Hand-over note: driverless carrier for battery racks

The customer is a young intralogistics firm that has sold a store for stacked car-battery racks. It needs a low driverless carrier that drives under a rack, lifts it on its table and takes it to the line. The first six must be with users in five months; after that, 60 a year.

**Rack.** Up to 1,500 kg, its centre of mass up to 0.5 m above the underside and within 50 mm of the middle. The underside is 660 mm above the floor, with 1,450 mm clear between the legs. It is flat, with 30 mm deep pockets for centring. Across and along from the middle, they are:
- four of 116 x 66 mm at 215 / 160
- four of 74 x 66 mm at 243 / 394
- four of 82 x 66 mm at 408 / 488

The vehicle may stop 10 mm off. The rack's feet must travel at least 50 mm clear of the floor, and lifting may take 10 s.

**Driving.** 1.4 m/s lengthwise and 0.4 m/s sideways. Empty, it must turn on the spot within 2.3 m. The hall is dry, with 10 mm steps at the floor joints. The floor limits the vehicle's own mass to 900 kg.

**Site.** It runs an 8-hour shift on one charge. Workshop and rescue carts are 48 V. The contactless charging stations face the middle of the vehicle's right side (seen from in front), 388 mm up. People share the aisles, so EN ISO 3691-4 applies. A dead vehicle must come out from under its rack without anyone removing a panel.

**Money and maker.** Works cost is to be about €40,000, with no more than €5,000 of special tooling. The maker is a sheet-metal and welding shop with a small machine shop. It has two welders and no foundry or moulding.

# The design

## What the rack and floor demand

I size for 1,500 kg of rack and the full 900 kg of vehicle: 2,400 kg, or 23.5 kN.

- **Height:** everything must pass under 660 mm when lowered, and carry at 710 mm or more.
- **Pulling:** rolling at 2 % takes 470 N, and 0.3 m/s² takes 720 N, so 1,190 N in all.
- **Braking at 1 m/s²:** this moves about 2 kN to the leading axle. With the load 50 mm off, that axle carries 14.6 kN.
- **Sideways stop at 0.5 m/s²:** this adds about 1.06 kNm of roll to the 0.74 kNm from the off-centre load.

## Going sideways on four wheels

| Choice | Taken | Why the others lose |
|---|---|---|
| Drive | Two steered drive wheels on one diagonal, two castors on the other | Two fixed wheels can't go sideways; four roller wheels need four drives and put about 5.9 kN on small rollers at every joint |
| Floor contact | Front axle rocks, rear axle locked | Four rigid wheels leave one unloaded on a 10 mm step |
| Lift | Four screw jacks, one motor | A scissor at 10° needs 16.1 / tan 10° = 91 kN of thrust and fills the battery's place; four motors add three brakes and drives |
| Structure | Folded and welded sheet | Castings or mouldings need patterns or moulds beyond the tooling money |

The wheels stand 780 mm apart across and 1,030 mm lengthwise. Each drive wheel is 250 x 80 mm. A 3.2 Nm servo with a 25:1 hub gear gives 72 Nm after losses, so the pair pulls 2 x 72 / 0.125 = 1,150 N continuously and 3,200 N at peak. At 3,000 rpm the vehicle runs at 1.57 m/s.

Steering a standing wheel at 7.5 kN takes about 0.7 x 7,500 x 0.08 / 4 = 105 Nm. A 1.27 Nm servo through 30:1 and a 92:23 ring gear gives 120 Nm after losses, and 300 Nm at peak. The sealed four-point slewing bearing carries both the ring gear and the wheel load.

## A beam that rocks

Each end has a bent S355 channel, 400 mm wide and 9.53 mm thick, which carries one drive wheel and one castor. It hangs on two spherical plain bearings, which accept the angle errors of welded sheet. The inner bearing is clamped to its pin and takes the thrust; the outer one floats along its pin and takes up the bay's length. The worst-loaded pin is the rear beam's inner one, at about 11.3 kN (worked out below), so I use 11.5 kN.

The front beam rocks 1.3° each way between rubber buffers. Even with the castor trailing inward (730 mm track), that covers 730 x tan 1.3° = 16.6 mm. The rear beam is the same piece, locked by two M12 levelling screws.

The rear axle therefore takes nearly all the roll. With an inward castor, its load is 0.53 x 12.5 + 1.8 / 0.73 = 9.1 kN, against a rating of 13.7 kN.

If power fails, the spring brakes stop sideways travel at about 1.2 m/s², and the roll reaches 3.3 kNm. That puts 6.6 + 3.3 / 0.73 = 11.1 kN on the castor. One levelling screw then presses with 3.3 / 0.548 = 6.0 kN, and 84 % of that adds to the inner pin's load: 12.5 / 2 + 5.0 = 11.3 kN.

Such a stop would overload a castor for 1,000 kg (9.8 kN) by 13 %. I therefore use castors for 1,400 kg (13.7 kN), so that one can bear the rear axle's whole 12.5 kN if the brakes grip harder than rated. Their 80 mm wheels sweep a radius of 179 mm and clear the side wall by 7 mm, or by nearly 5 mm with the front beam fully rocked.

## Lifting in step

Four 25 kN jacks with 32 x 10 mm ball screws stand at 800 x 460 mm. Five identical shafts form an H from one braked motor, so the nuts can't drift apart.

- **Force:** 3.2 Nm x 25 x 0.52 x 2π / 0.01 m = 26 kN. Table and rack weigh 16.1 kN.
- **Speed:** 20 mm/s, so 130 mm takes 6.5 s.
- **Holding:** ball screws run back. The load puts 16,100 x 0.01 / 2π / 25 = 1.0 Nm on the motor, and its brake holds 6 Nm.

Four 38.1 mm columns in bronze bushes take the side loads. They hang in rubber, and the jack heads press through rubber pads and float 2 mm, so guides and screws don't fight. The upper stop sits on each ball screw, which keeps the stall force inside the jack.

## Catching the pockets

The table is 900 x 1,044 mm. Eight wedges and four corner blocks leave 3 mm of play on each side of their pockets. Their flanks lean 30° from upright. The corner blocks set the catch range: 3 + 14 x tan 30° = 11 mm. The wedges reach 26 mm into the 30 mm deep pockets.

Lowered, the wedges reach 626 mm. Raised, the strips under the rack stand at 730 mm.

## Making it without tools

| Pieces | Material | Process |
|---|---|---|
| Floor, walls, bulkheads, decks, gussets | S355, 6.35 to 19.05 mm | Laser, bend where needed; all but the decks welded |
| Panel brackets | S235, 6.35 mm | Laser, bend, tap after welding |
| Axle beams | S355 | Laser, bend, drill |
| Wheel forks, drive plates | S355 | Laser, then milled seats |
| Table plate; table beams | S355, 7.94 mm; S235, 6.35 mm | Laser; laser and bend |
| Covers, bands | DC01, 1.9 mm | Laser, bend; four corner caps pressed |
| Skirts | S235, 3.04 mm | Laser, bend |
| Pins, bearing housings, shafts | C45 | Turned |
| Pinions | 16MnCr5 | Hobbed, hardened, bore ground |
| Wedges, bumpers; corner blocks | Acetal; aluminium 7075-T6 | Milled |
| Electrical plates, fascias | Aluminium 5052-H32 | Laser; bent where needed |

At 60 a year, laser and press brake set the shapes: constant sheet thickness, generous bend radii and the same brackets at all four corners. Threads that join parts across welded pieces are tapped afterwards in one jig, because welding moves them. Only the corner caps need a form.

Wheels, gearboxes, jacks, slewing rings, scanners, battery and most controls are bought.

## Power, leads and people

A 48 V, 120 Ah battery holds 5.76 kWh. I estimate a mean of 560 W, so 80 % lasts 8.2 h. The charging pad sits flush in the right cover.

Two 275° scanners on opposite corners look out through a slot round the body. Each traction lead passes a slip ring on the steering axis, so steering doesn't flex it. The load sensors' leads hang in loops that pay out the stroke. Most of the harness lies in slotted trays, and leads to the covers end in plugs.

Isolator, 48 V rescue socket and brake key look through the rear panel. If the controls are dead, a tow eye behind a window in the rear skirt serves. The shut brakes resist with 2 x 6 x 25 / 0.125 = 2,400 N; with rolling that is 2.9 kN, and one eye is sized for 3 kN. Drive wheels left turned across drag at 0.7 x 8.8 / 2 = 3.1 kN even empty, too much for one eye, and at 8.2 kN with the rack, too much for two. The steering therefore needs a hand drive.

## Building and reaching it

1. Weld the frame, tap it and coat it.
2. Build each beam with its drive unit and castor on the bench, lower it in and push in the pins.
3. Fit the lift gears, shafts and jacks, then the decks, guides and electrical plates.
4. Fit the table frame, lower the battery through it and close the table plate.
5. Fit skirts, bands and end covers, level the frame by the rear screws, then fit the side covers.

The battery comes out upward after the table plate. Wheels are changed with the vehicle hoisted by its four lugs and then set on stands under the floor plate; nobody reaches under it while it hangs.

## Check against the brief

| Target | Verdict |
|---|---|
| 1,500 kg, centre 0.5 m up and 50 mm off | To be tested; by calculation the lift force suffices, and the castors bear a power-loss stop in sideways travel; the strength of beams, forks and table isn't shown and has to be calculated |
| Under 660 mm, between legs 1,450 mm apart | Met: 626 mm high, 1,297 mm wide |
| Catch a rack 10 mm off | To be tested: 11 mm by calculation, and the 1 mm in hand allows only about 0.1° of skew |
| Feet 50 mm clear, within 10 s | Met: 70 mm, 6.5 s |
| 1.4 m/s; sideways 0.4 m/s | Met by calculation: 1.57 m/s; sideways limited to 0.5 m/s |
| Turn within 2.3 m | Met: about 2.0 m |
| 10 mm steps | To be tested in motion: the wheels follow 16 mm; missed from a standstill, as starting loaded against a step needs about 0.43 x 11.8 = 5 kN, and the drives peak at 3.2 kN. After such a stop the drive program must back the carrier off and take the joint with a run-up, which isn't in the model yet; its length and jolt to the rack have to be tested |
| Own mass 900 kg | Estimated at 800 kg; to be weighed |
| 8 h shift | Estimated at 8.2 h with a new battery; to be tested. Losing 3 % of its capacity uses up the margin, so a larger pack has to be worked out |
| 48 V; charging at 388 mm | Met |
| EN ISO 3691-4 | To be tested, once stopping distances, scanner fields and performance levels are worked out |
| Recovery with panels on | Met from the rear while the controls work; open if they are dead with the drive wheels turned across, until the steering has its hand drive; missed if they are dead with the rack raised, as vehicle and rack can then only be towed together. Before release, the lift needs a hand drive that lowers the rack from the rear and holds it when let go. Its way past the rear beam to the lift's shafts, and how it holds the load while the motor's brake is opened, have to be worked out |
| €40,000; €5,000 of tooling | Not costed; served by folded sheet, one lift motor, repeated pieces and a single pressed family |
| Six in five months, then 60 a year | To be tested; no piece waits for a mould or pattern, but the caps wait for their form; delivery times and the two welders' hours have to be planned |

Trade-offs I accept:

- At a standstill, the rear drive wheel lifts with the load about 250 mm off centre (estimate, to be tested). Sideways speed is limited for the same reason.
- The front tow eyes are reached only after the front skirt is off. I have to ask the buyer whether the rear can be blocked; if so, the front skirt needs windows too.
- At the motor's peak, a jammed jack could put 31 Nm on couplings rated at 17 Nm. The lift drive's current limit therefore holds the motor to its rated 3.2 Nm, which puts at most 3.2 x 5 = 16 Nm on one and still lifts with 26 kN. The limit has to be tested, also in a sudden jam, where the rotor's momentum adds to the torque. That peak stays open until calculated; above 17 Nm it calls for larger couplings or a slip clutch.

The model still lacks the hand drives of lift and steering.

design.py (build123d, millimetres) builds the pieces and their assembly, and ends with product, the parts list, where each made piece names the folder of its shop programs. Its other words: bodies: what moves as one, the first standing still; joins: how the copies of a body hold; joints: a tree, each at 0 in the pose drawn; stops: copies that meet at the end of a range; couples: gears, screws, belts and cables; rolls: how it runs on the floor; cables: drawn only; order: each copy with the way it comes from, and how far; show: about six seconds of the product at work; along: threaded on before the wire is fixed; carries: the load of its use; yearly: how many are made in a year; spec: the ratings, loads, sizes and flows of such a product; drives: what moves each axis; tools: tool points with their payload. Part 1 of 6:

FILE: design.py
"""Underride carrier: two steered drive wheels, two castors and a table on four screw jacks."""

import math

from build123d import *


# ---------------------------------------------------------------- stock and holes
T1, T2, T3, T5, T6, T8, T10, T16, T19 = 0.91, 1.9, 3.04, 4.76, 6.35, 7.94, 9.53, 15.88, 19.05  # sheet and plate
BEND_R = {T2: 3, T3: 4, T5: 5, T6: 8, T10: 20}  # inside radius for each thickness
S355_R, ALUMINIUM_R = 11, 1.5 * T5  # the same for bulkheads and decks, and for the gear plates
CLEAR = {3: 3.4, 4: 4.5, 5: 5.5, 6: 6.6, 8: 9, 10: 11, 12: 13.5}  # ISO 273, medium
PITCH = {3: 0.5, 4: 0.7, 5: 0.8, 6: 1, 8: 1.25, 10: 1.5, 12: 1.75}  # ISO 261, coarse
SLEEVE_D, SLEEVE_HEAD = 8, (10.8, 1)  # headed steel sleeves take the screws' force in plastic blocks
CLINCH = {4: (5.4, 7.9), 5: (6.4, 8.7)}  # self-clinching nuts: hole and body
CABLE_WAY = 18  # a hole for a split rubber bush
SEAM = 1  # between neighbouring panels

# ---------------------------------------------------------------- body
HALF_W, HALF_L, TOP = 640, 785, 575
BEVEL, CORNER_R, EDGE_R = 48, 25, 22
SKIRT_LOW, SKIRT_TOP, BAND_LOW, BAND_TOP = 35, 145, 200, 312
COVER_LOW = BAND_TOP + SEAM
COVER_SEAM, BAND_SEAM = 575, 653  # from the middle, lengthwise
SILL, RECESS = 417, 495  # the 45 degree recess begins at SILL and is 2 x RECESS wide
BROW = HALF_L - (TOP - SILL)
CAP_H = 25
LIP = 20  # the end cover's edge is turned down beside the table
HOOK_Y, HOOK_PLAY = 450, 0.6  # hooks under the side covers
TONGUE_W, TONGUE_TOP, TONGUE_R = 38, 407, 12
LAMP_Z, LAMP_W, LAMP_H = 356, 16, 48
STRIP_H, END_STRIP, SIDE_STRIP, SIDE_STRIP_Y = 12, 860, 345, 348
NOTCH_Z, NOTCH_X, NOTCH_Y = 116, 577, 712  # the scanner's display looks through this notch
BUMPER_W, BUMPER_H, BUMPER_T, BUMPER_Z, BUMPER_PITCH, BUMPER_R, BUMPER_EDGE = 56, 86, 20, 73, 46, 4, 3
SKIRT_FLANGE = 34
CORNER_NEAR, CORNER_FAR, CORNER_COVER = 162, 197, 170  # screws, measured from the sharp corner
SKIRT_SCREW_Z, BAND_SCREW_Z, PAIR_SCREW_Z, COVER_SCREW_Z = 66, 241, 297, 337
SEAM_SLOT, SEAM_SLOT_Y, SKIRT_SLOT_ZS, BAND_SLOT_ZS = (14, 7), 667, (51, 77), (226, 258, 294)  # beside the corner seams
BAND_SCREW_Y, COVER_SCREW_Y = 130, 355
COVER_FLOAT = 1.5  # each way, in the slots under the end covers' screw heads
FOOT_SCREW_X, FOOT_SCREW_YS = 618, (60, 250)
CAMERA, CAMERA_AT, SIDE_CAMERA_AT = (80, 42, 12), (365, 364), (510, 351)  # width, height, corner radius
DATA_PORT, DATA_PORT_AT = (40, 22, 2), (-370, 371)
HANDLE, HANDLE_Z = (112, 26, 2), 520
MODULE_Y, MODULE_Z, MODULE_HOLES = 355, 466, (66, 103)
GAUGE = (165, 47, 3)
ARROW = ((-10, 32), (70, 4), (-10, -26), (-10, -14), (40, 4), (-10, 20))  # about the module's middle
SERVICE_AT = (505, 460)
GRILLE_RADII, GRILLE_SLOT = (10, 19), 3.2
RIGHT_GRILLES = ((-228, 490), (-262, 447), (-490, 403), (-515, 362))
LEFT_GRILLES = ((505, 405), (510, 358), (-272, 488), (-255, 441))
SOUNDER_AT, SOUNDER, SOUNDER_MOUTH, SOUNDER_HOLES = RIGHT_GRILLES[1], (56, 28), 44, 70  # behind a grille
PAD_W, PAD_H, PAD_T, PAD_Z, PAD_HOLES = 312, 146, 20, 388, (288, 122)

# ---------------------------------------------------------------- control panel, along and up the slope
FASCIA_LOW, FASCIA_TOP, FASCIA_SEAM = 30, 200, 117
FASCIA_SCREW_XS, FASCIA_SCREW_VS = (107, 124, 478), (40, 192)
OPENING_XS, OPENING_VS, HATCH_W = (131, 468), (44, 192), 196
HMI, HMI_CUTOUT, HMI_GLASS, HMI_AT = (214, 158), (198, 142), (154, 86), (-290, 117)
HMI_DEPTH, HMI_STUDS, HMI_DRAW = 39, 120, 1
BUTTON_HOLE, BUTTON_DEPTH = 22.3, 42  # IEC 60947-5-1 size D22
STOP_X, STOP_V = 445, 82
ANTENNA_AT, START_AT, KEY_AT = (-448, 160), (-147, 157), (-147, 92)
SWITCH_PLATE, SWITCH_PLATE_AT = (200, 128), (290, 132)
SELECTORS_AT, RESETS_AT = ((222, 168), (285, 168)), ((222, 110), (285, 110))
PILOT_AT, BEACON_AT = (352, 174), (352, 118)
BAR, BAR_AT, BAR_HOLES = (136, 26, 18), (200, 52), 116
KEY_PLATE, KEY_PLATE_AT, KEY_PLATE_HOLES = (52, 138), (KEY_AT[0], 116), (38, 122)
BEACON_HOLES, SWITCH_PLATE_HOLES, BROW_SCREW_AT = 54, (186, 110), (470, 212)
ISOLATOR, ISOLATOR_BOSS, ISOLATOR_HOLES = (76, 76, 50), 52, 60
ISOLATOR_AT, RESCUE_AT, RELEASE_AT = (0, 140), (-64, 140), (64, 140)  # on a bracket of the frame, under the rear panel
SERVICE_GAP, SERVICE_TOP, SERVICE_FOOT, SERVICE_HOLES = 3, 190, (90, 294), (60, 32, 324)  # that bracket; its holes: two pitches and height
SERVICE_WINDOW = (-88, 88, 76, 182)  # so long that the cover lifts past the handle

# ---------------------------------------------------------------- frame
FLOOR_LOW = SKIRT_LOW + T3
FLOOR_TOP = FLOOR_LOW + T10
FLOOR_X, FLOOR_Y = 630, 312
FRAME_TOP = 355
AXLE_Y, TRACK_X, BAY = 515, 390, 210  # wheels, as far out as the castors can swivel, and half the length of their bay
BULKHEAD_Y, BULKHEAD_FLANGE = AXLE_Y - BAY, 40
WALL_END, WALL_MID, WALL_X, WALL_Y = AXLE_Y + BAY + T6, 612, 576, 634
WALL_TAPER = (WALL_MID - WALL_X) / WALL_Y
WALL_GAP = 3  # between the wall and the skirt's ledge
WALL_HOLES = (20, 160)  # two holes in the middle of the end wall: pitch and height
WALL_SLIT = (32, 60)  # along the two bends of the corner that has no scanner: degrees of the bend, and length
WALL_RIB, BULKHEAD_RIB_X, BULKHEAD_RIB_W = (880, 44), 55, 48
GUARD_ROOT, GUARD_TIP, GUARD_GAP = 100, 44, 0.5  # a strut from the wall to the back of each bumper
LUG_W, LUG_H, LUG_EYE = 70, 75, 30  # for a 1 t shackle
TOW_X, TOW_Z, TOW_ROOT, TOW_OUT, TOW_R, TOW_EYE, TOW_WINDOW = 370, 92, 70, 26, 22, 20, (120, 64, 12)  # for a 1 t shackle
TAB_FROM, TAB_TO, BRACKET_IN = 145, 207, 68  # corner brackets, from the sharp corner
SIDE_BRACKET_Y, SIDE_BRACKET_H = 160, 60
DECK_TOP = FRAME_TOP + T6
DECK_IN, DECK_STEP, DECK_OUT, DECK_Y, DECK_TAB = 200, 436, 605, 465, 50
DECK_SCREW_XS, DECK_SCREW_Y = (215, 330, 540), 278
GUSSET_X, GUSSET_Y, GUSSET_T = 525, 410, T19  # its corner clears the fork's lobe
GUSSET_GAP, GUSSET_STEP_YS = 6, (335, 365)  # it steps back round the end of the beam's inner flange
BUFFER_AT = (548, 385)  # at the rear, a levelling screw stands in each buffer's place
REST_PAD, LEVELLER_SLEEVE, LEVELLER_L, LEVELLER_WAY = (24, 8), (20, 40), 90, 28  # its pad, its sleeve, and its hole in the deck
SCANNER_OFF, SCANNER_R, SCANNER_BACK = 60, 52, 50  # its middle from the wall; its housing
SCANNER_SHIFT = 7  # along that wall, so that it sees past both of its corners
SCANNER_LOW, SCANNER_NECK, SCANNER_TOP, SCANNER_SEAT = 120, 150, 202, 135  # it stands wholly above the bumper
DISPLAY, DISPLAY_Z = (32, 18), 133
SCANNER_PLUG, SCANNER_CLIP_ZS = (50, 162), (240, 290)  # its lead rises behind it, outside the wall

# ---------------------------------------------------------------- running gear
WHEEL_R, WHEEL_W, RIM_R = 125, 80, 95
DRIVE_LOW, DRIVE_W, DRIVE_TAIL, DRIVE_TAIL_W = 305, 244, 190, 300  # the plate that carries ring, steering gear and encoder
DRIVE_SCREWS = ((96, -96), (96, 96), (-160, -22), (-160, 22))
BEAM_X, BEAM_Y, BEAM_EAR, BEAM_HEM = 470, 200, 568, 205
BEAM_INNER_X, EAR_R, EAR_RELIEF = 545, 12, 2  # the inner flange runs on beside the ears and carries them; their roots are rounded
BEAM_LOW = DRIVE_LOW + T10
BEAM_TOP = BEAM_LOW + T10
GUSSET_TOP, BUFFER_H = BEAM_LOW - 25, 12
PIVOT_Z, PIVOT_D, PIVOT_PLAY, PIVOT_FLANGE, PIVOT_PCD = 248, 30, 0.02, 76, 58
BALL_W, BALL_SPHERE, BALL_RING_D, BALL_RING_W = 22, 40.7, 47, 18  # spherical plain bearing ISO 12240-1 GE 30
HOUSING_D, HOUSING_FLANGE, HOUSING_PCD, HOUSING_LIP, HOUSING_MOUTH = 58, 86, 72, 2, 42
STUB_FLANGE, PIN_SHOULDER, PIN_FLOAT, THRUST_WASHER = 10, 34, 4, 4
PIN_NECK = T6 + BAY - BEAM_Y - (BALL_W - BALL_RING_W) / 2  # from a pin's flange to its bearing
ROCK = 1.3  # degrees each way
MODULE, RING_TEETH, PINION_TEETH, BACKLASH = 3, 92, 23, 0.15
MESH = MODULE * (RING_TEETH + PINION_TEETH) / 2
PINION_ANGLE, ENCODER_ANGLE = (teeth * 360 / RING_TEETH for teeth in (37, 55))
RING_BORE, RACE_D, INNER_PCD, OUTER_PCD, RING_H = 168, 218, 192, 244, 28
RING_SEAT, RING_PILOT = 1.5, 0.05  # depth of the inner ring's recess in the drive plate; play of each ring and spigot in its seat
FORK_LOW = WHEEL_R * 2 + 8
FORK_TOP = FORK_LOW + T16
FORK_R, LOBE_R, LOBE_W, CHEEK_X, CHEEK_W, CHEEK_FOOT, RIB_Y = 133, 166, 30, -45, 200, 82, 62
STEER, STEER_STOP, POST_R, POST_D = 100, 105, 155, 20
POST_ANGLE = STEER_STOP + math.degrees(math.asin((LOBE_W + POST_D) / 2 / POST_R))
STEER_SWITCH_L, STEER_SWITCH_HOLE, SENSING = 70, 12.5, 2  # limit switches, their holes, and their gap to what they sense
PINION_LOW, PINION_W, PINION_BORE, KEY, KEY_L = 272, 30, 16, 5, 25  # key to DIN 6885
STEER_HOLES, STEER_SPIGOT, ENCODER_HOLES, ENCODER_SPIGOT = 70, 50, 52, 32
STEER_FLANGE, ENCODER_FLANGE = STEER_HOLES + 16, ENCODER_HOLES + 12
ENCODER_GEAR_LOW, ENCODER_GEAR_W, ENCODER_HUB, ENCODER_SHAFT = 291, 10, (28, 12), 10
HUB_SPIGOT, HUB_PCD, WHEEL_PCD, WHEEL_WEB = 112, 136, 110, 12
HUB_FACE, CABLE_RISE, CABLE_WINDOW = -20, -74, 44  # along the axle: the traction motor's flange, and the window that its plug passes
PLUGS = {23: (27, 60), 17: (22, 45)}  # circular motor plugs M23 x 1 and M17 x 1: diameter and length
PLUG_THREAD, PLUG_DROP, PLUG_BOSS = 10, 36, 2  # a socket's thread; an angled plug's outlet; a motor's boss, so low that it passes the cheek's bore
SLIP_D, SLIP_LOW, SLIP_TOP, SLIP_FLANGE, SLIP_PCD = 90, 310, 414, 76, 60  # slip ring on the steering axis
SLIP_OUT, SLIP_IN, SLIP_NECK, ARM_W, ARM_SCREW_XS = 300, 400, 24, 20, (62, 120, 135)  # its leads and its torque arm
SLIP_GLAND = (24, 20)
ARM_SLOT, ARM_FLOAT = 9, 3  # the torque arm's fork round the head of an M5 cap screw: width, and room along it
LEAD_POST_X, LEAD_POST_H = -107, 50  # holds the leads of ring encoder and limit switch
TRAIL, CASTOR_PLATE, CASTOR_HOLES, CASTOR_W = 50, (175, 140, 12), (140, 105), 80

# ---------------------------------------------------------------- lift and table
STROKE, OVERRUN, LEAD, JACK_RATIO, LIFT_GEAR = 130, 4, 10, 5, 5
TRAVEL = STROKE + OVERRUN  # from stop to stop
JACK_X, JACK_Y, WORM_OFF, JACK_H, GEAR_FOOT = 400, 230, 32, 85, 10
JACK_HOLES, LIFT_GEAR_HOLES = ((60, -30), (-60, -30), (60, 62), (-60, 62)), (110, 64)
LINE_Y, LINE_Z, LINE_D, LINE_KEY_L = JACK_Y - WORM_OFF, FLOOR_TOP + 42, 14, 20  # the cross shafts; keys to DIN 6885
GEAR_CASE, GEAR_STUB, WORM_STUB = 84, 78, 78
COUPLING_D, COUPLING_HUB, COUPLING_GAP = 40, 25, 16  # jaw coupling, size 19
SHAFT_D, SHAFT_L, SHAFT_END = 19.05, JACK_X - WORM_STUB - GEAR_STUB - 2 * COUPLING_GAP, COUPLING_HUB + 2
BRANCH_STUB = LINE_Y - COUPLING_GAP - SHAFT_L / 2  # a fifth cross shaft joins the front gear to the rear one
KEY_IN = COUPLING_HUB / 2  # a key's middle, from its shaft's end
SCREW_D, NUT_Z, NUT_H, NUT_D, NUT_FLANGE, NUT_PCD, SCREW_STOP_D = 32, 160, 76, 50, 98, 82, 46
SCREW_TOP = NUT_Z + NUT_H + TRAVEL  # the nut meets the stop on its own screw, so the lift's stall force stays inside the jack
TABLE_X, TABLE_Y, TABLE_TOP, TABLE_GAP = 450, 522, 597, 2
TABLE_LOW = TABLE_TOP - T8
APRON_IN, APRON_H = 2, 150  # no finger fits between apron and covers
HAT_H, HAT_WEB, HAT_BRIM, HAT_T = 76, 60, 115, T6
HAT_LOW = TABLE_LOW - HAT_H
TUBE_D, TUBE_WALL, FOOT_T, FOOT_SEAT, HEAD_T, HEAD_PAD, HEAD_HOLES = 63.5, 4.76, 12, 2, 20, 3, 30
HEAD_SLEEVE, HEAD_WASHER, HEAD_FLOAT = (13, 9.6), (25, 4), 2  # the heads are screwed tight on sleeves, which float in the table beam
TUBE_L = HAT_LOW - HEAD_PAD - HEAD_T - FOOT_T + FOOT_SEAT - NUT_Z
GUIDE_X, GUIDE_SPIGOT, GUIDE_FLANGE, GUIDE_BODY, GUIDE_BORE, GUIDE_PCD = 255, 56, 88, 60, 44.45, 74
COLUMN_D = 38.1  # the nearest ground bar to 40
GUIDE_BUSH_D, GUIDE_BUSH_L, GUIDE_FLANGE_T, STOP_RING_H = 48, 40, 12, 16
GUIDE_H = HAT_LOW - STOP_RING_H - FRAME_TOP
MOUNT_D, MOUNT_T, MOUNT_WAIST, MOUNT_BORE, MOUNT_WASHER = 37, 5, 28, 18, 3  # each column hangs in rubber and follows its own guide
COLUMN_TOP, COLUMN_LOW = HAT_LOW - MOUNT_T, FRAME_TOP - TRAVEL - 3
COLUMN_THREAD = 28
COLLAR_D, COLLAR_H, NECK_D, NECK_H = 54, 28, 44, 18  # the rim trips the switches; the neck stays 3 short of the guide
SWITCH_OFF, SWITCH_SCREWS = 43, ((-14, 66), (14, 66))
SWITCH_ZS = COLUMN_LOW - COLLAR_H + OVERRUN / 2, COLUMN_LOW + TRAVEL - NECK_H - OVERRUN / 2  # each trips 2 mm before its stop, and stays tripped
WEDGE_H, WEDGE_LEAN, WEDGE_FOOT = 26, 30, 2
LONG_WEDGE, LONG_WEDGE_AT, LONG_WEDGE_HOLES = (110, 60), (215, 160), 48
SHORT_WEDGE, SHORT_WEDGE_AT, SHORT_WEDGE_HOLES = (68, 60), (243, 394), 17
LONG_SEAT, LONG_SEAT_OFF, SHORT_SEAT, SHORT_SEAT_OFF = (136, 126), 15, (156, 110), 42
BLOCK, BLOCK_AT, BLOCK_HOLES, BLOCK_BEVEL = (76, 60), (408, 488), 32, 14
RAIL_X, RAIL_W, LONG_RAIL, SHORT_RAIL, RAIL_END = 415, 48, 520, 172, 20
SIDE_RAIL_Y, END_RAIL_AT = 368, (276, 490)
TABLE_SCREWS = [(x, y) for y, xs in ((135, (-372, -80, 80, 372)), (322, (-372, 0, 372))) for x in xs]  # all beside the strips and seats
TABLE_EYES = (200, 820)  # four M10 holes for the eye bolts that hoist the plate
LOAD_SENSOR_Y, LOAD_SENSOR_Z, LOAD_CABLE_X = 250, TABLE_TOP - 3, -130  # the sensors lie sunk in the plate, where no load can touch them
BRIDGE_W, BRIDGE_TOP = 40, TABLE_LOW - 16  # carries a load sensor, so that no lead hangs on the plate

# ---------------------------------------------------------------- electrics
BATTERY, BATTERY_LOW = (336, 206, 430), 125  # it passes between the table beams and hangs above the lift's shaft
BATTERY_HOLES, BATTERY_EAR, BATTERY_EYES = (436, 130), 8, 220
CHARGER, CHARGER_X, CHARGER_HOLES, CHARGER_FINS = (140, 220, 50), 500, (110, 240), 40
READER, READER_X, READER_HOLES, READER_MARGIN = (80, 40), -300, 36, 30  # no metal within the margin round its face
READER_TOP, READER_SPAN, READER_FEET = SKIRT_LOW + READER[1], 150, 190  # its face is level with the skirt's edge
GYRO_X, GYRO_HOLES = -420, 56
PLATE_X, PLATE_Y, PLATE_FLANGE, PLATE_SCREW_YS = 463, 465, 27, (-420, -120, 120, 420)  # gear plates
PLATE_WINDOWS, WINDOW_Z, WINDOW_H = ((-320, 160), (0, 440), (320, 160)), 405, 52
WINDOW_R, GUARD_LINING, GUARD_LIP = 12, 3, (2, 1.5)  # a rubber profile lines each window
UNIT_Z, UNIT_H, UNIT_EARS, SOCKET_H = 502, 90, (19, 14), 8  # the lower ear reaches past the sockets
FAN_Y, FAN_HOLES = 412, 71.5  # 80 mm fan
BOARD, BOARD_Y, BOARD_HOLES, STANDOFF_H = (120, 80), 197, (110, 70), 12
BOARD_PLUGS = [(16 * k - 40, -26) for k in range(6)]  # supply, commands, side strips, sounder, left arrow, right arrow
TRAY_W, TRAY_H, TRAY_X, TRAY_Y = 76, 24, 430, 150  # across the vehicle, beside the battery's way out
TRAY_LIFT, TRAY_SCREW_XS, TRAY_MOUTH = 20, (214, 380), (-20, 110)  # on spacers, level with the windows' sills; the main cores enter by its mouth
SIDE_TRAY_XS, SIDE_TRAY_YS, SIDE_TRAY_LIFT, TRAY_LIP = (480, 532, 596), (355, 590), 8, 12  # under the units; narrow past the levelling screw
SIDE_TRAY_HOLES = ((560, -200), (560, 200), (544, -440), (544, 440))
TRAY_FLOOR, SIDE_FLOOR = (DECK_TOP + lift + T2 for lift in (TRAY_LIFT, SIDE_TRAY_LIFT))
END_TRAY_X, END_TRAY_L, END_TRAY_Y, END_TRAY_HOLES, END_TRAY_Z = 265, 320, 678, 240, 343  # two over each end wall
RISER_X, RISER_W, RISER_LOW, RISER_SCREW_X = 398, 190, 115, 422  # hangs in the deck's window
TIE_SLOT, TIE_PITCH = (12, 5), 80  # the harness is tied through these slots; the ties are not drawn
CLIP_WALL, CLIP_TAB, CLIP_W, CLIP_OFF = 1.5, 2, 12, 8  # cushioned clips to DIN 3016; their screw stands so far beside the cable
CLEAT, CLEAT_HOLES, CLEAT_YS = (154, 20, 32), 136, (450, DECK_SCREW_Y)  # on the rear beam and on its bulkhead
CLEAT_WAYS = ((-40, 12), (-20, 12), (0, 12), (20, 12), (40, 11))  # place and diameter: battery, main fuse, rescue socket
LIFT_LEAD_Y, LIFT_CLIP_XS = -296, (235, 300)
BOX, BOX_X, BOX_Z = (330, 70, 32), 230, 290  # a network switch and an input and output box on each end wall
UNITS = {  # on the gear plates: width, depth, columns of sockets; places on the right and on the left plate
    "Traction drive": (50, 120, 2, (-410,), (-410,)),
    "Servo drive": (44, 120, 2, (-345,), (-345,)),
    "Lift drive": (50, 120, 2, (-283,), ()),
    "Bus block": (70, 120, 2, (-200,), (-200,)),
    "Contactor": (50, 95, 1, (-100, -20), ()),
    "Main fuse": (70, 120, 2, (139,), ()),
    "Converter": (56, 120, 1, (226,), ()),
    "Safety controller": (100, 120, 4, (), (-105,)),
    "Terminal block": (100, 120, 4, (312,), (312,)),
    "Computer": (76, 120, 2, (), (-12,)),
    "Network switch": (56, 120, 2, (), (58,)),
    "Radio": (40, 95, 1, (), (110,)),
}
SOCKET_ROWS, SOCKET_PITCH = (30, 55, 80, 105), 20  # out from the plate; between columns
MOTOR_SOCKETS = {"Traction drive": (1, 23), "Lift drive": (1, 23), "Servo drive": (0, 17)}  # column and thread, in the first row

# ---------------------------------------------------------------- faces, seats and places
CORNERS = ((1, -1), (-1, -1), (-1, 1), (1, 1))  # front right, front left, rear left, rear right
UP, DOWN = (0, 0, 1), (0, 0, -1)
ON, UNDER = (Align.CENTER, Align.CENTER, Align.MIN), (Align.CENTER, Align.CENTER, Align.MAX)
HERE, HALF_TURN, FLIP = Location(), Rot(0, 0, 180), Rot(180, 0, 0)
FRONT, RIGHT = Plane.XZ.offset(HALF_L), Plane.YZ.offset(HALF_W)
SLOPE = Plane((0, -HALF_L, SILL), (1, 0, 0), (0, -1, 1))
FASCIA = SLOPE.offset(T2)
SWITCHES = FASCIA.offset(T1)
SERVICE_FACE = SLOPE.offset(-T2 - SERVICE_GAP)
BEVELS = [Plane((s * (HALF_W - BEVEL / 2), BEVEL / 2 - HALF_L, 0), (1, s, 0), (s, -1, 0)) for s in (1, -1)]
GEAR_FACE = Plane.YZ.offset(PLATE_X + T5)
WALL_FACE = Plane.XZ.offset(WALL_END)


def level(z):
    return Plane.XY.offset(z)


def seats(plane, points):
    """Places on a plane; z points out of the work."""
    return [plane.location * Pos(*p) for p in points]


def under(z, points):
    """Places on a level face that looks down."""
    return [Pos(x, y, z) * FLIP for x, y in points]


def grid(w, h, x=0, y=0):
    return [(x + i * w / 2, y + j * h / 2) for i, j in CORNERS]


def pair(w, x=0, y=0):
    return [(x - w / 2, y), (x + w / 2, y)]


def polar(r, angle):
    return r * math.cos(math.radians(angle)), r * math.sin(math.radians(angle))


def circle(d, count, start=0):
    return [polar(d / 2, start + k * 360 / count) for k in range(count)]


def each(frames, places):
    return [frame * place for frame in frames for place in places]


def under_seats(places, depth):
    """The far side of the work, so deep under each seat."""
    return each(places, under(-depth, [(0, 0)]))


def both(places):
    """The front or right places, then the same turned half round."""
    return each((HERE, HALF_TURN), places)


def wall_x(y):
    """The outside of the frame's side wall."""
    return WALL_MID - WALL_TAPER * abs(y)


BEAM, DRIVE, CASTOR = Pos(0, -AXLE_Y), Pos(TRACK_X, -AXLE_Y), Pos(-TRACK_X, -AXLE_Y)
PINION, ENCODER = (Pos(*polar(MESH, a)) for a in (PINION_ANGLE, ENCODER_ANGLE))
AXLE = Plane((0, 0, WHEEL_R), (0, 1, 0), (1, 0, 0)).location  # z along the axle, away from the motor
SCANNER_SUM = WALL_X + WALL_Y + SCANNER_OFF * math.sqrt(2)
SCANNER = Pos(-(SCANNER_SUM - HALF_L + HALF_W) / 2, -(SCANNER_SUM + HALF_L - HALF_W) / 2) * Rot(0, 0, -45) * Pos(SCANNER_SHIFT, 0)
CORNER_FRAMES = both([Pos(HALF_W, -HALF_L) * Rot(0, 0, 90), Pos(-HALF_W, -HALF_L)])
DIAGONALS = each(CORNER_FRAMES, [Rot(0, 0, -45)])  # y points from the sharp corner to the wall
WALL_IN = (HALF_W + HALF_L - WALL_X - WALL_Y) / math.sqrt(2)  # how far that is
JACKS = both([Pos(s * JACK_X, -JACK_Y) for s in (1, -1)])
GUIDES = both([Pos(s * GUIDE_X, -JACK_Y) for s in (1, -1)])
LINE = Plane((0, -LINE_Y, LINE_Z), (0, 0, 1), (1, 0, 0)).location  # z along the shafts, x up
BRANCH = Plane((0, -LINE_Y, LINE_Z), (0, 0, 1), (0, 1, 0)).location  # z toward the rear gear, x up

END_SKIRT_SEATS = seats(FRONT, pair(2 * (HALF_W - CORNER_NEAR), y=SKIRT_SCREW_Z))
END_BAND_SEATS = seats(FRONT, pair(2 * (HALF_W - CORNER_NEAR), y=BAND_SCREW_Z))
END_COVER_SEATS = seats(FRONT, pair(2 * (HALF_W - CORNER_COVER), y=COVER_SCREW_Z)) + [
    Plane((s * HALF_W, CORNER_COVER - HALF_L, COVER_SCREW_Z), z_dir=(s, 0, 0)).location for s in (1, -1)]
SIDE_SKIRT_SEATS = seats(RIGHT, [(s * (HALF_L - d), SKIRT_SCREW_Z) for s in (-1, 1) for d in (CORNER_NEAR, CORNER_FAR)])
FOOT_SEATS = under(SKIRT_LOW, [(FOOT_SCREW_X, s * y) for s in (-1, 1) for y in FOOT_SCREW_YS])
PAIR_SEATS = seats(RIGHT, [(s * (HALF_L - d), PAIR_SCREW_Z) for s in (-1, 1) for d in (CORNER_NEAR, CORNER_FAR)])
SIDE_BAND_SEATS = seats(RIGHT, [(s * y, BAND_SCREW_Z) for s in (-1, 1) for y in (BAND_SCREW_Y, HALF_L - CORNER_NEAR)])
SIDE_COVER_SEATS = seats(RIGHT, pair(2 * COVER_SCREW_Y, y=COVER_SCREW_Z))
MODULE_SEATS = seats(RIGHT, [p for s in (-1, 1) for p in grid(*MODULE_HOLES, s * MODULE_Y, MODULE_Z)])
PAD_OUTLET, PAD_SOCKET = (-48, PAD_Z + 4), (36, 18, 14)
PAD_SEATS = seats(RIGHT.offset(-4), grid(*PAD_HOLES, y=PAD_Z))
BUMPERS = [b.location * Pos(0, BUMPER_Z) for b in BEVELS]
BUMPER_FLOOR = 15  # under its screw heads
BUMPER_SEATS = [Pos(0, s * BUMPER_PITCH / 2, BUMPER_FLOOR) for s in (-1, 1)]
FASCIA_SEATS = seats(FASCIA, [(s * x, v) for s in (-1, 1) for x in FASCIA_SCREW_XS for v in FASCIA_SCREW_VS])
BAR_SEATS = seats(FASCIA.offset(4), pair(BAR_HOLES, *BAR_AT))
SWITCH_PLATE_SCREWS = grid(BEACON_HOLES, BEACON_HOLES, *BEACON_AT)
SWITCH_PLATE_CORNERS, KEY_PLATE_CORNERS = grid(*SWITCH_PLATE_HOLES, *SWITCH_PLATE_AT), grid(*KEY_PLATE_HOLES, *KEY_PLATE_AT)
SOUNDER_BACK = RIGHT.offset(-T2 - T5)
SOUNDER_SEATS = each(seats(SOUNDER_BACK, [SOUNDER_AT]), under(-4, pair(SOUNDER_HOLES)))
BROW_SEATS = seats(SLOPE, pair(2 * BROW_SCREW_AT[0], y=BROW_SCREW_AT[1]))
ISOLATOR_SEATS = seats(level(T5), grid(ISOLATOR_HOLES, ISOLATOR_HOLES, *ISOLATOR_AT))
SERVICE_SEATS = seats(WALL_FACE.offset(T5), grid(*SERVICE_HOLES[:2], y=SERVICE_HOLES[2]))
SCANNER_SEATS = [Plane((s * (SCANNER_R + T5), y, SCANNER_SEAT), z_dir=(s, 0, 0)).location for s in (1, -1) for y in (14, 34)]
SCANNER_WALL_SEATS = [Plane((x, SCANNER_OFF + T6, SCANNER_SEAT), z_dir=(0, 1, 0)).location for x in (-32, 32)]
SCANNER_CLIPS = seats(Plane.XZ.offset(-SCANNER_OFF), [(-CLIP_OFF - 2.5, z) for z in SCANNER_CLIP_ZS])
STUBS = [Plane((0, -WALL_END, PIVOT_Z), (1, 0, 0), (0, -1, 0)).location, Plane((0, T6 - BULKHEAD_Y, PIVOT_Z), (1, 0, 0), (0, 1, 0)).location]
STUB_SEATS = seats(level(STUB_FLANGE), circle(PIVOT_PCD, 4, 45))
PIVOTS = [Plane((0, s * BEAM_Y, PIVOT_Z), (1, 0, 0), (0, s, 0)).location for s in (-1, 1)]
HOUSING_SEATS = under(-BALL_RING_W - T3, circle(HOUSING_PCD, 4, 45))
INNER_RING_SEATS = seats(level(BEAM_TOP), circle(INNER_PCD, 8, 22.5))
OUTER_RING_SEATS = under(FORK_LOW, circle(OUTER_PCD, 8))
SLIP_SEATS = under(FORK_LOW, circle(SLIP_PCD, 4, 45))
ARM_SEATS = [Pos(ARM_SCREW_XS[0], 0, BEAM_TOP)] + seats(level(BEAM_TOP + T1), [(x, 0) for x in ARM_SCREW_XS[1:]])
POST_SEATS = seats(level(BEAM_TOP), [polar(POST_R, s * POST_ANGLE) for s in (1, -1)])
STEER_SWITCHES = [polar(POST_R, s * (STEER + 1 + math.degrees(math.asin(LOBE_W / 2 / POST_R)))) for s in (1, -1)]  # they trip 1 degree past the range
DRIVE_SEATS = seats(level(BEAM_TOP), DRIVE_SCREWS)
STEER_SEATS = seats(level(BEAM_LOW + 10), grid(STEER_HOLES, STEER_HOLES))
ENCODER_SEATS = seats(level(BEAM_LOW + 5), grid(ENCODER_HOLES, ENCODER_HOLES))
CASTOR_SEATS = under(BEAM_LOW - CASTOR_PLATE[2], grid(*CASTOR_HOLES))
HUB_SEATS = each([AXLE], under(CHEEK_X - T19, circle(HUB_PCD, 8, 22.5)))
WHEEL_SEATS = each([AXLE], seats(level(WHEEL_W / 2), circle(WHEEL_PCD, 6)))
BUFFERS = [Pos(s * BUFFER_AT[0], -BUFFER_AT[1]) for s in (1, -1)]
LEVELLERS = each([HALF_TURN], BUFFERS)
JACK_SEATS = seats(level(FLOOR_TOP + GEAR_FOOT), JACK_HOLES)
LIFT_GEAR_SEATS = seats(level(FLOOR_TOP + GEAR_FOOT), grid(*LIFT_GEAR_HOLES, y=-LINE_Y))
SHAFTS = both([LINE * Pos(0, 0, s * (GEAR_STUB + COUPLING_GAP + SHAFT_L / 2)) for s in (1, -1)]) + [BRANCH * Pos(0, 0, LINE_Y)]
COUPLINGS = each(SHAFTS, [Pos(0, 0, s * (SHAFT_L + COUPLING_GAP) / 2) for s in (-1, 1)])
HUBS = [Pos(0, 0, s * (COUPLING_GAP / 2 + KEY_IN)) for s in (-1, 1)]
COUPLING_SEATS = each(HUBS, seats(Plane.YZ.offset(LINE_D / 2 + 2 + 10), [(0, 0)]))
NUT_SEATS = seats(level(NUT_Z + FOOT_T), circle(NUT_PCD, 4, 45))
HEAD_SEATS = seats(level(HAT_LOW - HEAD_PAD + HEAD_SLEEVE[1]), pair(HEAD_HOLES))
GUIDE_SEATS = seats(level(DECK_TOP + GUIDE_FLANGE_T), circle(GUIDE_PCD, 4, 45))
DECK_SEATS = seats(level(DECK_TOP), [(x, s * DECK_SCREW_Y) for x in DECK_SCREW_XS for s in (-1, 1)])
SWITCH_SEATS = seats(level(DECK_TOP), SWITCH_SCREWS)
PLATE_SEATS = seats(level(DECK_TOP + T5), [(PLATE_X - 15, y) for y in PLATE_SCREW_YS])
TRAY_SEATS = seats(level(TRAY_FLOOR), [(s * x, TRAY_Y) for s in (1, -1) for x in TRAY_SCREW_XS])
SIDE_TRAY_SEATS = seats(level(SIDE_FLOOR), SIDE_TRAY_HOLES)
END_TRAYS = [Pos(s * END_TRAY_X, 0) for s in (1, -1)]
END_TRAY_SEATS = seats(WALL_FACE.offset(T2), pair(END_TRAY_HOLES, y=END_TRAY_Z))
RISER_SEATS = seats(level(DECK_TOP + T2), [(RISER_SCREW_X, s * (RISER_W / 2 - 10)) for s in (-1, 1)])
CLEATS = [Pos(0, y, z) for y, z in zip(CLEAT_YS, (BEAM_TOP, FRAME_TOP))]
CLEAT_SEATS = seats(level(CLEAT[2]), pair(CLEAT_HOLES))
LIFT_CLIPS = [Pos(x, LIFT_LEAD_Y + CLIP_OFF + 7.5, DECK_TOP) * Rot(0, 0, -90) for x in LIFT_CLIP_XS]
LOAD_CLIPS = [Pos(-x, -TRAY_Y, DECK_TOP) * Rot(0, 0, 90) for x in TRAY_SCREW_XS]  # in the holes that hold the tray on the other deck
LEAD_POST = Pos(LEAD_POST_X, 0, BEAM_TOP)
BATTERY_SEATS = seats(level(DECK_TOP + BATTERY_EAR), grid(*BATTERY_HOLES))
READER_SEATS = seats(level(READER_TOP + T3), [(READER_X, s * READER_HOLES / 2) for s in (-1, 1)])
READER_FOOT_SEATS = seats(level(FLOOR_TOP + T3), [(READER_X, s * READER_FEET / 2) for s in (-1, 1)])
CHARGER_SEATS = seats(level(FLOOR_TOP + 5), grid(*CHARGER_HOLES, CHARGER_X))
GYRO_SEATS = seats(level(FLOOR_TOP + 5), pair(GYRO_HOLES, GYRO_X))
BOXES = seats(WALL_FACE, pair(2 * BOX_X, y=BOX_Z))
BOX_SEATS = each(BOXES, seats(level(5), pair(BOX[0] + 16)))
FAN_SEATS = seats(GEAR_FACE.offset(25), grid(FAN_HOLES, FAN_HOLES, FAN_Y, UNIT_Z))
BOARD_SEATS = seats(GEAR_FACE, grid(*BOARD_HOLES, BOARD_Y, UNIT_Z))
TABLE_SEATS = both(seats(level(TABLE_TOP), [(x, -y) for x, y in TABLE_SCREWS]))
LONG_WEDGES = both([Pos(s * LONG_WEDGE_AT[0], -LONG_WEDGE_AT[1], TABLE_TOP) for s in (1, -1)])
SHORT_WEDGES = both([Pos(SHORT_WEDGE_AT[0], s * SHORT_WEDGE_AT[1], TABLE_TOP) for s in (1, -1)])
BLOCKS = [Pos(i * BLOCK_AT[0], j * BLOCK_AT[1], TABLE_TOP) for i, j in CORNERS]
LONG_RAILS = both([Pos(RAIL_X, 0, TABLE_TOP) * Rot(0, 0, 90)])
SHORT_RAILS = [Pos(i * RAIL_X, j * SIDE_RAIL_Y, TABLE_TOP) * Rot(0, 0, 90) for i, j in CORNERS] + [
    Pos(i * END_RAIL_AT[0], j * END_RAIL_AT[1], TABLE_TOP) for i, j in CORNERS]
LONG_RAIL_SEATS = seats(level(T3), [(0, 0), *pair(LONG_RAIL - 2 * RAIL_END)])
SHORT_RAIL_SEATS = seats(level(T3), pair(SHORT_RAIL - 2 * RAIL_END))
WEDGE_FLOOR, BLOCK_FLOOR = 20, 19  # under the screw heads of a wedge and of a corner block
WEDGE_SEATS = each(LONG_WEDGES, seats(level(T3 + WEDGE_FLOOR), pair(LONG_WEDGE_HOLES))) + each(
    SHORT_WEDGES, seats(level(T3 + WEDGE_FLOOR), pair(SHORT_WEDGE_HOLES)))
BLOCK_SEATS = each(BLOCKS, seats(level(BLOCK_FLOOR), pair(BLOCK_HOLES)))


def unit_places(name, side):
    """Where a unit hangs on the right (0) or left (1) gear plate, both seen as the right one."""
    return seats(GEAR_FACE, [(y, UNIT_Z) for y in UNITS[name][3 + side]])


def unit_seats(name):
    """Two screws on a diagonal; the lower one keeps clear of a motor's socket."""
    u = (UNITS[name][0] / 2 - 7) * (-1 if MOTOR_SOCKETS.get(name, [0])[0] else 1)
    return [Pos(s * u, s * (UNIT_H / 2 + ear - 7), 3) for s, ear in zip((-1, 1), UNIT_EARS)]


def unit_sockets(name):
    """Sockets under a unit, by (column, row)."""
    width, depth, columns = UNITS[name][:3]
    return {(c, r): (width / 2 - 12 - c * SOCKET_PITCH, -UNIT_H / 2, out)
            for c in range(columns) for r, out in enumerate(SOCKET_ROWS) if out < depth - 10}


def plate_seats(side):
    return [seat for name in UNITS for seat in each(unit_places(name, side), unit_seats(name))]


def motor_socket(name):
    """The round socket under a drive; z points out of it."""
    u, v, out = unit_sockets(name)[MOTOR_SOCKETS[name][0], 0]
    return Plane((u, v - SOCKET_H, out), (0, 0, -1), (0, -1, 0)).location


# ================================================================ shared features
def bent(plane, points, t, r=None):
    """Section of a bent sheet: the points follow one face, the metal lies to their left."""
    r, face = r or BEND_R[t], [Vector(*p) for p in points]
    left = [Vector(0, 0, 1).cross(b - a).normalized() for a, b in zip(face, face[1:])]
    back = [p + (m + n) * t / (1 + m.dot(n)) for p, m, n in zip(face, left[:1] + left, left + left[-1:])]
    with BuildSketch(plane) as section:
        Polygon(*face, *back[::-1], align=None)
        for p, q, m, n in zip(face[1:], back[1:], left, left[1:]):
            inside, outside = (q, p) if m.cross(n).Z > 0 else (p, q)
            fillet(section.vertices().sort_by_distance(inside)[0], r)
            fillet(section.vertices().sort_by_distance(outside)[0], r + t)
    return section.sketch


def outline(plane, points, r=0):
    with BuildSketch(plane) as sketch:
        Polygon(*points, align=None)
        if r:
            fillet(sketch.vertices(), r)
    return sketch.sketch


def rounded(plane, points, w, h, r):
    with BuildSketch(plane) as sketch:
        with Locations(*points):
            RectangleRounded(w, h, r) if r else Rectangle(w, h)
    return sketch.sketch


def between(plane, x0, x1, y0, y1, r=0):
    return rounded(plane, [((x0 + x1) / 2, (y0 + y1) / 2)], abs(x1 - x0), abs(y1 - y0), r)


def lathe(points):
    """Half section of a round piece about z, as (radius, z)."""
    return outline(Plane.XZ, points)


def holes(places, d, depth):
    with Locations(*places):
        Cylinder(d / 2, depth, align=UNDER, mode=Mode.SUBTRACT)


def blind(places, m, depth):
    """Blind tapped holes, drilled three pitches deeper than the thread."""
    core, end = (m - PITCH[m]) / 2, depth + 3 * PITCH[m]
    holes(places, m, depth)
    holes(places, 2 * core, end)
    with Locations(*under_seats(places, end)):
        Cone(core, 0, 0.6 * core, align=ON, mode=Mode.SUBTRACT)


def sunk(places, m, depth):
    """Countersunk holes for ISO 10642."""
    holes(places, CLEAR[m], depth)
    with Locations(*places):
        Cone(CLEAR[m] / 2, 1.12 * m, 1.12 * m - CLEAR[m] / 2, align=UNDER, mode=Mode.SUBTRACT)


def tube(d, bore, h, z=0, edge=0):
    with BuildPart() as ring:
        with BuildSketch(level(z)):
            Circle(d / 2)
            Circle(bore / 2, mode=Mode.SUBTRACT)
        extrude(amount=h)
        if edge:
            chamfer([e for e in ring.edges().filter_by(GeomType.CIRCLE) if abs(e.radius - d / 2) < 0.01], edge)
    return ring.part


def nut(m, flats, h, sides=6):
    with BuildPart() as body:
        with BuildSketch():
            RegularPolygon(flats / 2, sides, major_radius=False)
            Circle(m / 2, mode=Mode.SUBTRACT)
        extrude(amount=h)
    return body.part


def lock_nut(m, flats, h, top):
    """ISO 10511, with its nylon ring."""
    with BuildPart() as body:
        add([nut(m, flats, h), tube(0.9 * flats, m, top - h, h)])
    return body.part


def clinch_nut(m):
    """z = 0 is the back of the sheet."""
    hole, d = CLINCH[m]
    with BuildPart() as body:
        add([tube(d, m, 2), tube(hole, m, 0.9, -0.9)])
    return body.part


def headed_sleeve(m, length):
    """z = 0 lies under the screw's head."""
    d, h = SLEEVE_HEAD
    with BuildPart() as sleeve:
        add([tube(d, m + 0.2, h, -h), tube(SLEEVE_D - 0.05, m + 0.2, length, -length)])
    return sleeve.part


def cable_bush(cable, length):
    """Rubber, 0.3 tight in its hole; z = 0 lies under its lip."""
    with BuildPart() as bush:
        add([tube(CABLE_WAY + 2, cable, 2), tube(CABLE_WAY + 0.3, cable, length, -length)])
    return bush.part


def window(sketch, depth=T2):
    extrude(sketch, -depth, mode=Mode.SUBTRACT)


def wrap(seam):
    """The body's outline round the front, from seam to seam."""
    return [(-HALF_W, -seam), (-HALF_W, BEVEL - HALF_L), (BEVEL - HALF_W, -HALF_L),
            (HALF_W - BEVEL, -HALF_L), (HALF_W, BEVEL - HALF_L), (HALF_W, -seam)]


def tongue(plane, grow=0):
    with BuildSketch(plane) as sketch:
        with Locations((0, BAND_TOP - 2)):
            Rectangle(TONGUE_W + 2 * grow, TONGUE_TOP + grow - BAND_TOP + 2, align=(Align.CENTER, Align.MIN))
        fillet(sketch.vertices().group_by(Axis.Y)[-1], TONGUE_R + grow)
    return sketch.sketch


# ================================================================ covers
RELIEF_Z = SILL - 5  # foot of the slots beside the recess

def make_end_cover():
    with BuildPart() as cover:
        extrude(bent(level(COVER_LOW), wrap(COVER_SEAM), T2, CORNER_R - T2), TOP - CAP_H - COVER_LOW)
        window(between(FRONT, -RECESS - T2, RECESS + T2, RELIEF_Z, TOP))
        slope = [(-TABLE_Y - TABLE_GAP, TOP - LIP), (-TABLE_Y - TABLE_GAP, TOP), (-BROW, TOP), (-HALF_L, SILL), (-HALF_L, RELIEF_Z)]
        extrude(bent(Plane.YZ, slope, T2), RECESS, both=True)
        for s in (1, -1):  # the side covers reach into these corners
            window(between(level(TOP), s * (TABLE_X + TABLE_GAP), s * HALF_W, -COVER_SEAM, 0), LIP)
            window(between(SLOPE, s * OPENING_XS[0], s * OPENING_XS[1], *OPENING_VS, 10))
        window(between(SLOPE, -HATCH_W / 2, HATCH_W / 2, *OPENING_VS, 10))
        window(rounded(SLOPE, [KEY_PLATE_AT], KEY_PLATE_HOLES[0] + 12, KEY_PLATE_HOLES[1] + 12, 4))  # room for the key plate's nuts
        for bevel in BEVELS:
            window(tongue(bevel, SEAM))
        window(rounded(FRONT, [CAMERA_AT], *CAMERA))
        window(rounded(FRONT, [DATA_PORT_AT], *DATA_PORT))
        for seat in END_COVER_SEATS:
            with BuildSketch(Plane(seat.position, Vector(UP).cross(Plane(seat).z_dir), Plane(seat).z_dir)):
                SlotCenterToCenter(2 * COVER_FLOAT, CLEAR[5])
            extrude(amount=-T2, mode=Mode.SUBTRACT)
        holes(FASCIA_SEATS + BROW_SEATS, CLINCH[4][0], 2 * T2)
    return cover.part


def make_fascia_nut():
    return clinch_nut(4)


def make_cheek():
    """Closes one side of the recess, and the open side of its cap."""
    rise, length = TOP - RELIEF_Z, HALF_L - COVER_SEAM
    with BuildPart() as cheek:
        with BuildSketch() as side:
            Polygon((0, 0), (8, 0), (rise - 4, rise - 12), (length, rise - 12), (length, rise), (0, rise), align=None)
            fillet(side.vertices().sort_by_distance((0, rise, 0))[0], EDGE_R)
        extrude(amount=T2 / 2, both=True)
    return cheek.part


CAP_GAP = 0.2  # for the weld to the cheek
CAP_W, CAP_L = HALF_W - RECESS - T2 - CAP_GAP, HALF_L - COVER_SEAM


def cap_form(rim=0, over=0):
    """The outside of the front right cap, or a face so far inside it; the origin is the body's sharp corner.
    over: how far it runs on past the open edges."""
    w, l, cut = CAP_W + over, CAP_L + over, BEVEL + rim * math.sqrt(2) - rim
    with BuildPart() as form:
        with BuildSketch(level(-over)) as plan:
            Polygon((-w, rim), (-cut, rim), (-rim, cut), (-rim, l), (-w, l), align=None)
            fillet(plan.vertices().sort_by_distance((0, 0, 0))[:2], CORNER_R - rim)
        extrude(amount=CAP_H - rim + over)
        fillet([e for e in form.edges().group_by(Axis.Z)[-1] if 1 - w < e.center().X and e.center().Y < l - 1], EDGE_R - rim)
    return form.part


def make_right_cap():
    """Pressed from the covers' own sheet."""
    with BuildPart() as cap:
        add(cap_form())
        add(cap_form(T2, 1), mode=Mode.SUBTRACT)
    return cap.part


def make_left_cap():
    with BuildPart() as cap:
        add(mirror(make_right_cap(), Plane.YZ, mode=Mode.PRIVATE))
    return cap.part


def grilles(points):
    with BuildSketch(RIGHT) as sketch:
        for x, y in points:
            for r in GRILLE_RADII:
                for start in (20, 140, 260):
                    SlotArc(Edge.make_circle(r, Plane((x, y, 0)), start + 200 / r, start + 120 - 200 / r - 4), GRILLE_SLOT)
    return sketch.sketch


def side_cover(arrow, vents):
    """What both side covers share; arrow is +1 or -1, the way to the rear."""
    with BuildPart() as cover:
        section = [(HALF_W, COVER_LOW), (HALF_W, TOP), (TABLE_X + TABLE_GAP + SEAM, TOP)]
        extrude(bent(Plane.XZ, section, T2, EDGE_R - T2), COVER_SEAM - SEAM, both=True)
        window(rounded(RIGHT, [(0, HANDLE_Z)], *HANDLE))
        window(outline(RIGHT, [(arrow * (MODULE_Y + u), MODULE_Z + v) for u, v in ARROW][::-arrow]))
        window(grilles(vents))
        holes(SIDE_COVER_SEATS, CLEAR[5], T2)
        holes(MODULE_SEATS, CLEAR[4], T2)
    return cover.part


def make_right_cover():
    with BuildPart() as cover:
        add(side_cover(1, RIGHT_GRILLES))
        window(between(RIGHT, -PAD_W / 2 - 4, PAD_W / 2 + 4, BAND_LOW, PAD_Z + PAD_H / 2 + 4, 3))
        window(rounded(RIGHT, [SIDE_CAMERA_AT], *CAMERA))
    return cover.part


def make_left_cover():
    with BuildPart() as cover:
        add(side_cover(-1, LEFT_GRILLES))
        window(rounded(RIGHT, [(MODULE_Y, MODULE_Z)], *GAUGE))
        holes(seats(RIGHT, [SERVICE_AT]), BUTTON_HOLE, T2)
    return cover.part


def make_cover_hook():
    """Welded under a side cover's top. Its nose slides under the gear plate's flange, so that the cover can't tilt out."""
    x, top = PLATE_X + T5 + PLATE_FLANGE + 3, TOP - T2
    nose, low = top - T5 - HOOK_PLAY, top - 17
    with BuildPart() as hook:
        extrude(outline(Plane.XZ, [(x, top), (x, nose), (x - 14, nose), (x - 20, nose - 3), (x - 20, low), (x + 12, low),
                                   (x + 60, top - 5), (x + 60, top)]), T2 / 2, both=True)
    return hook.part


def make_pad_carrier():
    """Spot welded behind the right cover; the charging pad lies in it."""
    face, back, side, brim = HALF_W - T2, HALF_W - PAD_T, PAD_W / 2 + 5, PAD_W / 2 + 32
    with BuildPart() as carrier:
        section = [(face, -brim), (face, -side), (back, -side), (back, side), (face, side), (face, brim)]
        extrude(bent(level(PAD_Z - PAD_H / 2), section, T2), PAD_H)
        holes(PAD_SEATS, CLINCH[4][0], PAD_T)
        window(rounded(RIGHT, [PAD_OUTLET], PAD_SOCKET[0] + 6, PAD_SOCKET[1] + 6, 6), PAD_T + T2)
    return carrier.part


def make_pad_nut():
    return clinch_nut(4)


def seam_slots(zs):
    """Through both side legs of an end band or skirt."""
    extrude(rounded(Plane.YZ, [(-SEAM_SLOT_Y, z) for z in zs], *SEAM_SLOT, 3), HALF_W, both=True, mode=Mode.SUBTRACT)


def make_end_band():
    with BuildPart() as band:
        extrude(bent(level(BAND_LOW), wrap(BAND_SEAM), T2, CORNER_R - T2), BAND_TOP - BAND_LOW)
        for bevel in BEVELS:
            extrude(tongue(bevel), -T2)
            window(rounded(bevel, [(0, LAMP_Z)], LAMP_W, LAMP_H, 7))
        window(between(FRONT, -END_STRIP / 2, END_STRIP / 2, BAND_TOP - STRIP_H, BAND_TOP))
        seam_slots(BAND_SLOT_ZS)
        holes(END_BAND_SEATS, CLEAR[6], T2)
    return band.part


def make_side_band():
    """Flat, so that it serves on either hand; drawn about its middle plane."""
    plane = Plane.YZ.offset(T2 / 2)
    with BuildPart() as band:
        extrude(between(plane, SEAM - BAND_SEAM, -SEAM / 2, BAND_LOW, BAND_TOP), -T2)
        window(rounded(plane, [(-SIDE_STRIP_Y, BAND_TOP)], SIDE_STRIP, 2 * STRIP_H, 0))
        holes(each([Pos(T2 / 2 - HALF_W, 0)], PAIR_SEATS[:2] + SIDE_BAND_SEATS[:2]), CLEAR[6], T2)
    return band.part


def make_end_skirt():
    with BuildPart() as skirt:
        extrude(bent(level(SKIRT_LOW), wrap(BAND_SEAM), T3, CORNER_R - T3), SKIRT_TOP - T3 - SKIRT_LOW)
        extrude(between(level(NOTCH_Z), -HALF_W - 1, -NOTCH_X, -HALF_L - 1, -NOTCH_Y), SKIRT_TOP, mode=Mode.SUBTRACT)
        seam_slots(SKIRT_SLOT_ZS)
        holes(END_SKIRT_SEATS, CLEAR[6], T3)
        holes(each(BUMPERS, BUMPER_SEATS), CLINCH[5][0], BUMPER_T)
    return skirt.part


def make_rear_skirt():
    """With a window before each tow eye"""
    with BuildPart() as skirt:
        add(make_end_skirt())
        window(rounded(FRONT, pair(2 * TOW_X, y=TOW_Z), *TOW_WINDOW), T3)
    return skirt.part


def make_skirt_ledge():
    """Welded on the end skirt: the floor of the scanner slot."""
    inner, diagonal, start = WALL_END + WALL_GAP, WALL_X + WALL_Y + 2 * WALL_GAP, -540
    with BuildPart() as ledge:
        with BuildSketch(level(SKIRT_TOP - T3)) as plan:
            Polygon((start, -HALF_L), *wrap(BAND_SEAM)[3:], (diagonal - BAND_SEAM, -BAND_SEAM), (diagonal - inner, -inner),
                    (start + HALF_L - inner, -inner), align=None)
            fillet(plan.vertices().sort_by_distance((HALF_W, -HALF_L, 0))[:2], CORNER_R)
        extrude(amount=T3)
    return ledge.part


def make_right_skirt():
    """A channel whose upper flange follows the frame wall."""
    inner = wall_x(BAND_SEAM) + WALL_GAP
    with BuildPart() as skirt:
        section = [(HALF_W - SKIRT_FLANGE, SKIRT_LOW), (HALF_W, SKIRT_LOW), (HALF_W, SKIRT_TOP), (inner, SKIRT_TOP)]
        extrude(bent(Plane.XZ.offset(SEAM), section, T3), BAND_SEAM - 2 * SEAM)
        window(outline(level(SKIRT_TOP), [(inner - 1, 0), (inner - 1, -BAND_SEAM), (inner, -BAND_SEAM), (WALL_MID + WALL_GAP, 0)]), T3)
        holes(SIDE_SKIRT_SEATS[:2] + FOOT_SEATS[:2], CLEAR[6], T3)
    return skirt.part


def make_left_skirt():
    with BuildPart() as skirt:
        add(mirror(make_right_skirt(), Plane.XZ, mode=Mode.PRIVATE))
        window(outline(level(SKIRT_TOP), [(WALL_X - 5, BAND_SEAM + 1), (WALL_X - 5, BAND_SEAM - 24), (WALL_X + 20, BAND_SEAM + 1)]), T3)  # clears the scanner
    return skirt.part


def make_bumper():
    with BuildPart() as bumper:
        extrude(rounded(Plane.XY, [(0, 0)], BUMPER_W, BUMPER_H, BUMPER_R), BUMPER_T)
        fillet(bumper.edges().group_by(Axis.Z)[-1], BUMPER_EDGE)
        holes(BUMPER_SEATS, SLEEVE_D, BUMPER_T)
        holes(under_seats(BUMPER_SEATS, SLEEVE_HEAD[1]), 11, BUMPER_T)
    return bumper.part


def make_bumper_sleeve():
    return headed_sleeve(5, BUMPER_FLOOR)


def make_bumper_nut():
    return clinch_nut(5)


# ================================================================ control panel
def fascia(x0, x1, buttons=()):
    """A plate of the panel, in the slope's coordinates."""
    with BuildPart() as plate:
        extrude(between(Plane.XY, x0, x1, FASCIA_LOW, FASCIA_TOP, 2), T2)
        screws = [(s * x, v) for s in (-1, 1) for x in FASCIA_SCREW_XS for v in FASCIA_SCREW_VS if x0 < s * x < x1]
        holes(seats(level(T2), screws), CLEAR[4], T2)
        if buttons:
            holes(seats(level(T2), buttons), BUTTON_HOLE, T2)
    return plate.part


SWITCH_HOLES = (*SELECTORS_AT, *RESETS_AT, PILOT_AT, BEACON_AT)


def make_screen_fascia():
    with BuildPart() as plate:
        add(fascia(2 - RECESS, -FASCIA_SEAM - SEAM / 2, ((-STOP_X, STOP_V), ANTENNA_AT, START_AT, KEY_AT)))
        window(rounded(level(T2), [HMI_AT], *HMI_CUTOUT, 1))
        holes(seats(level(T2), KEY_PLATE_CORNERS), CLEAR[3], T2)
    return plate.part


def make_middle_fascia():
    return fascia(SEAM / 2 - FASCIA_SEAM, FASCIA_SEAM - SEAM / 2)


def make_isolator_fascia():
    """The middle plate of the rear panel: a frame round the isolator's bracket, which it doesn't touch."""
    with BuildPart() as plate:
        add(make_middle_fascia())
        window(between(level(T2), *SERVICE_WINDOW, 8))
    return plate.part
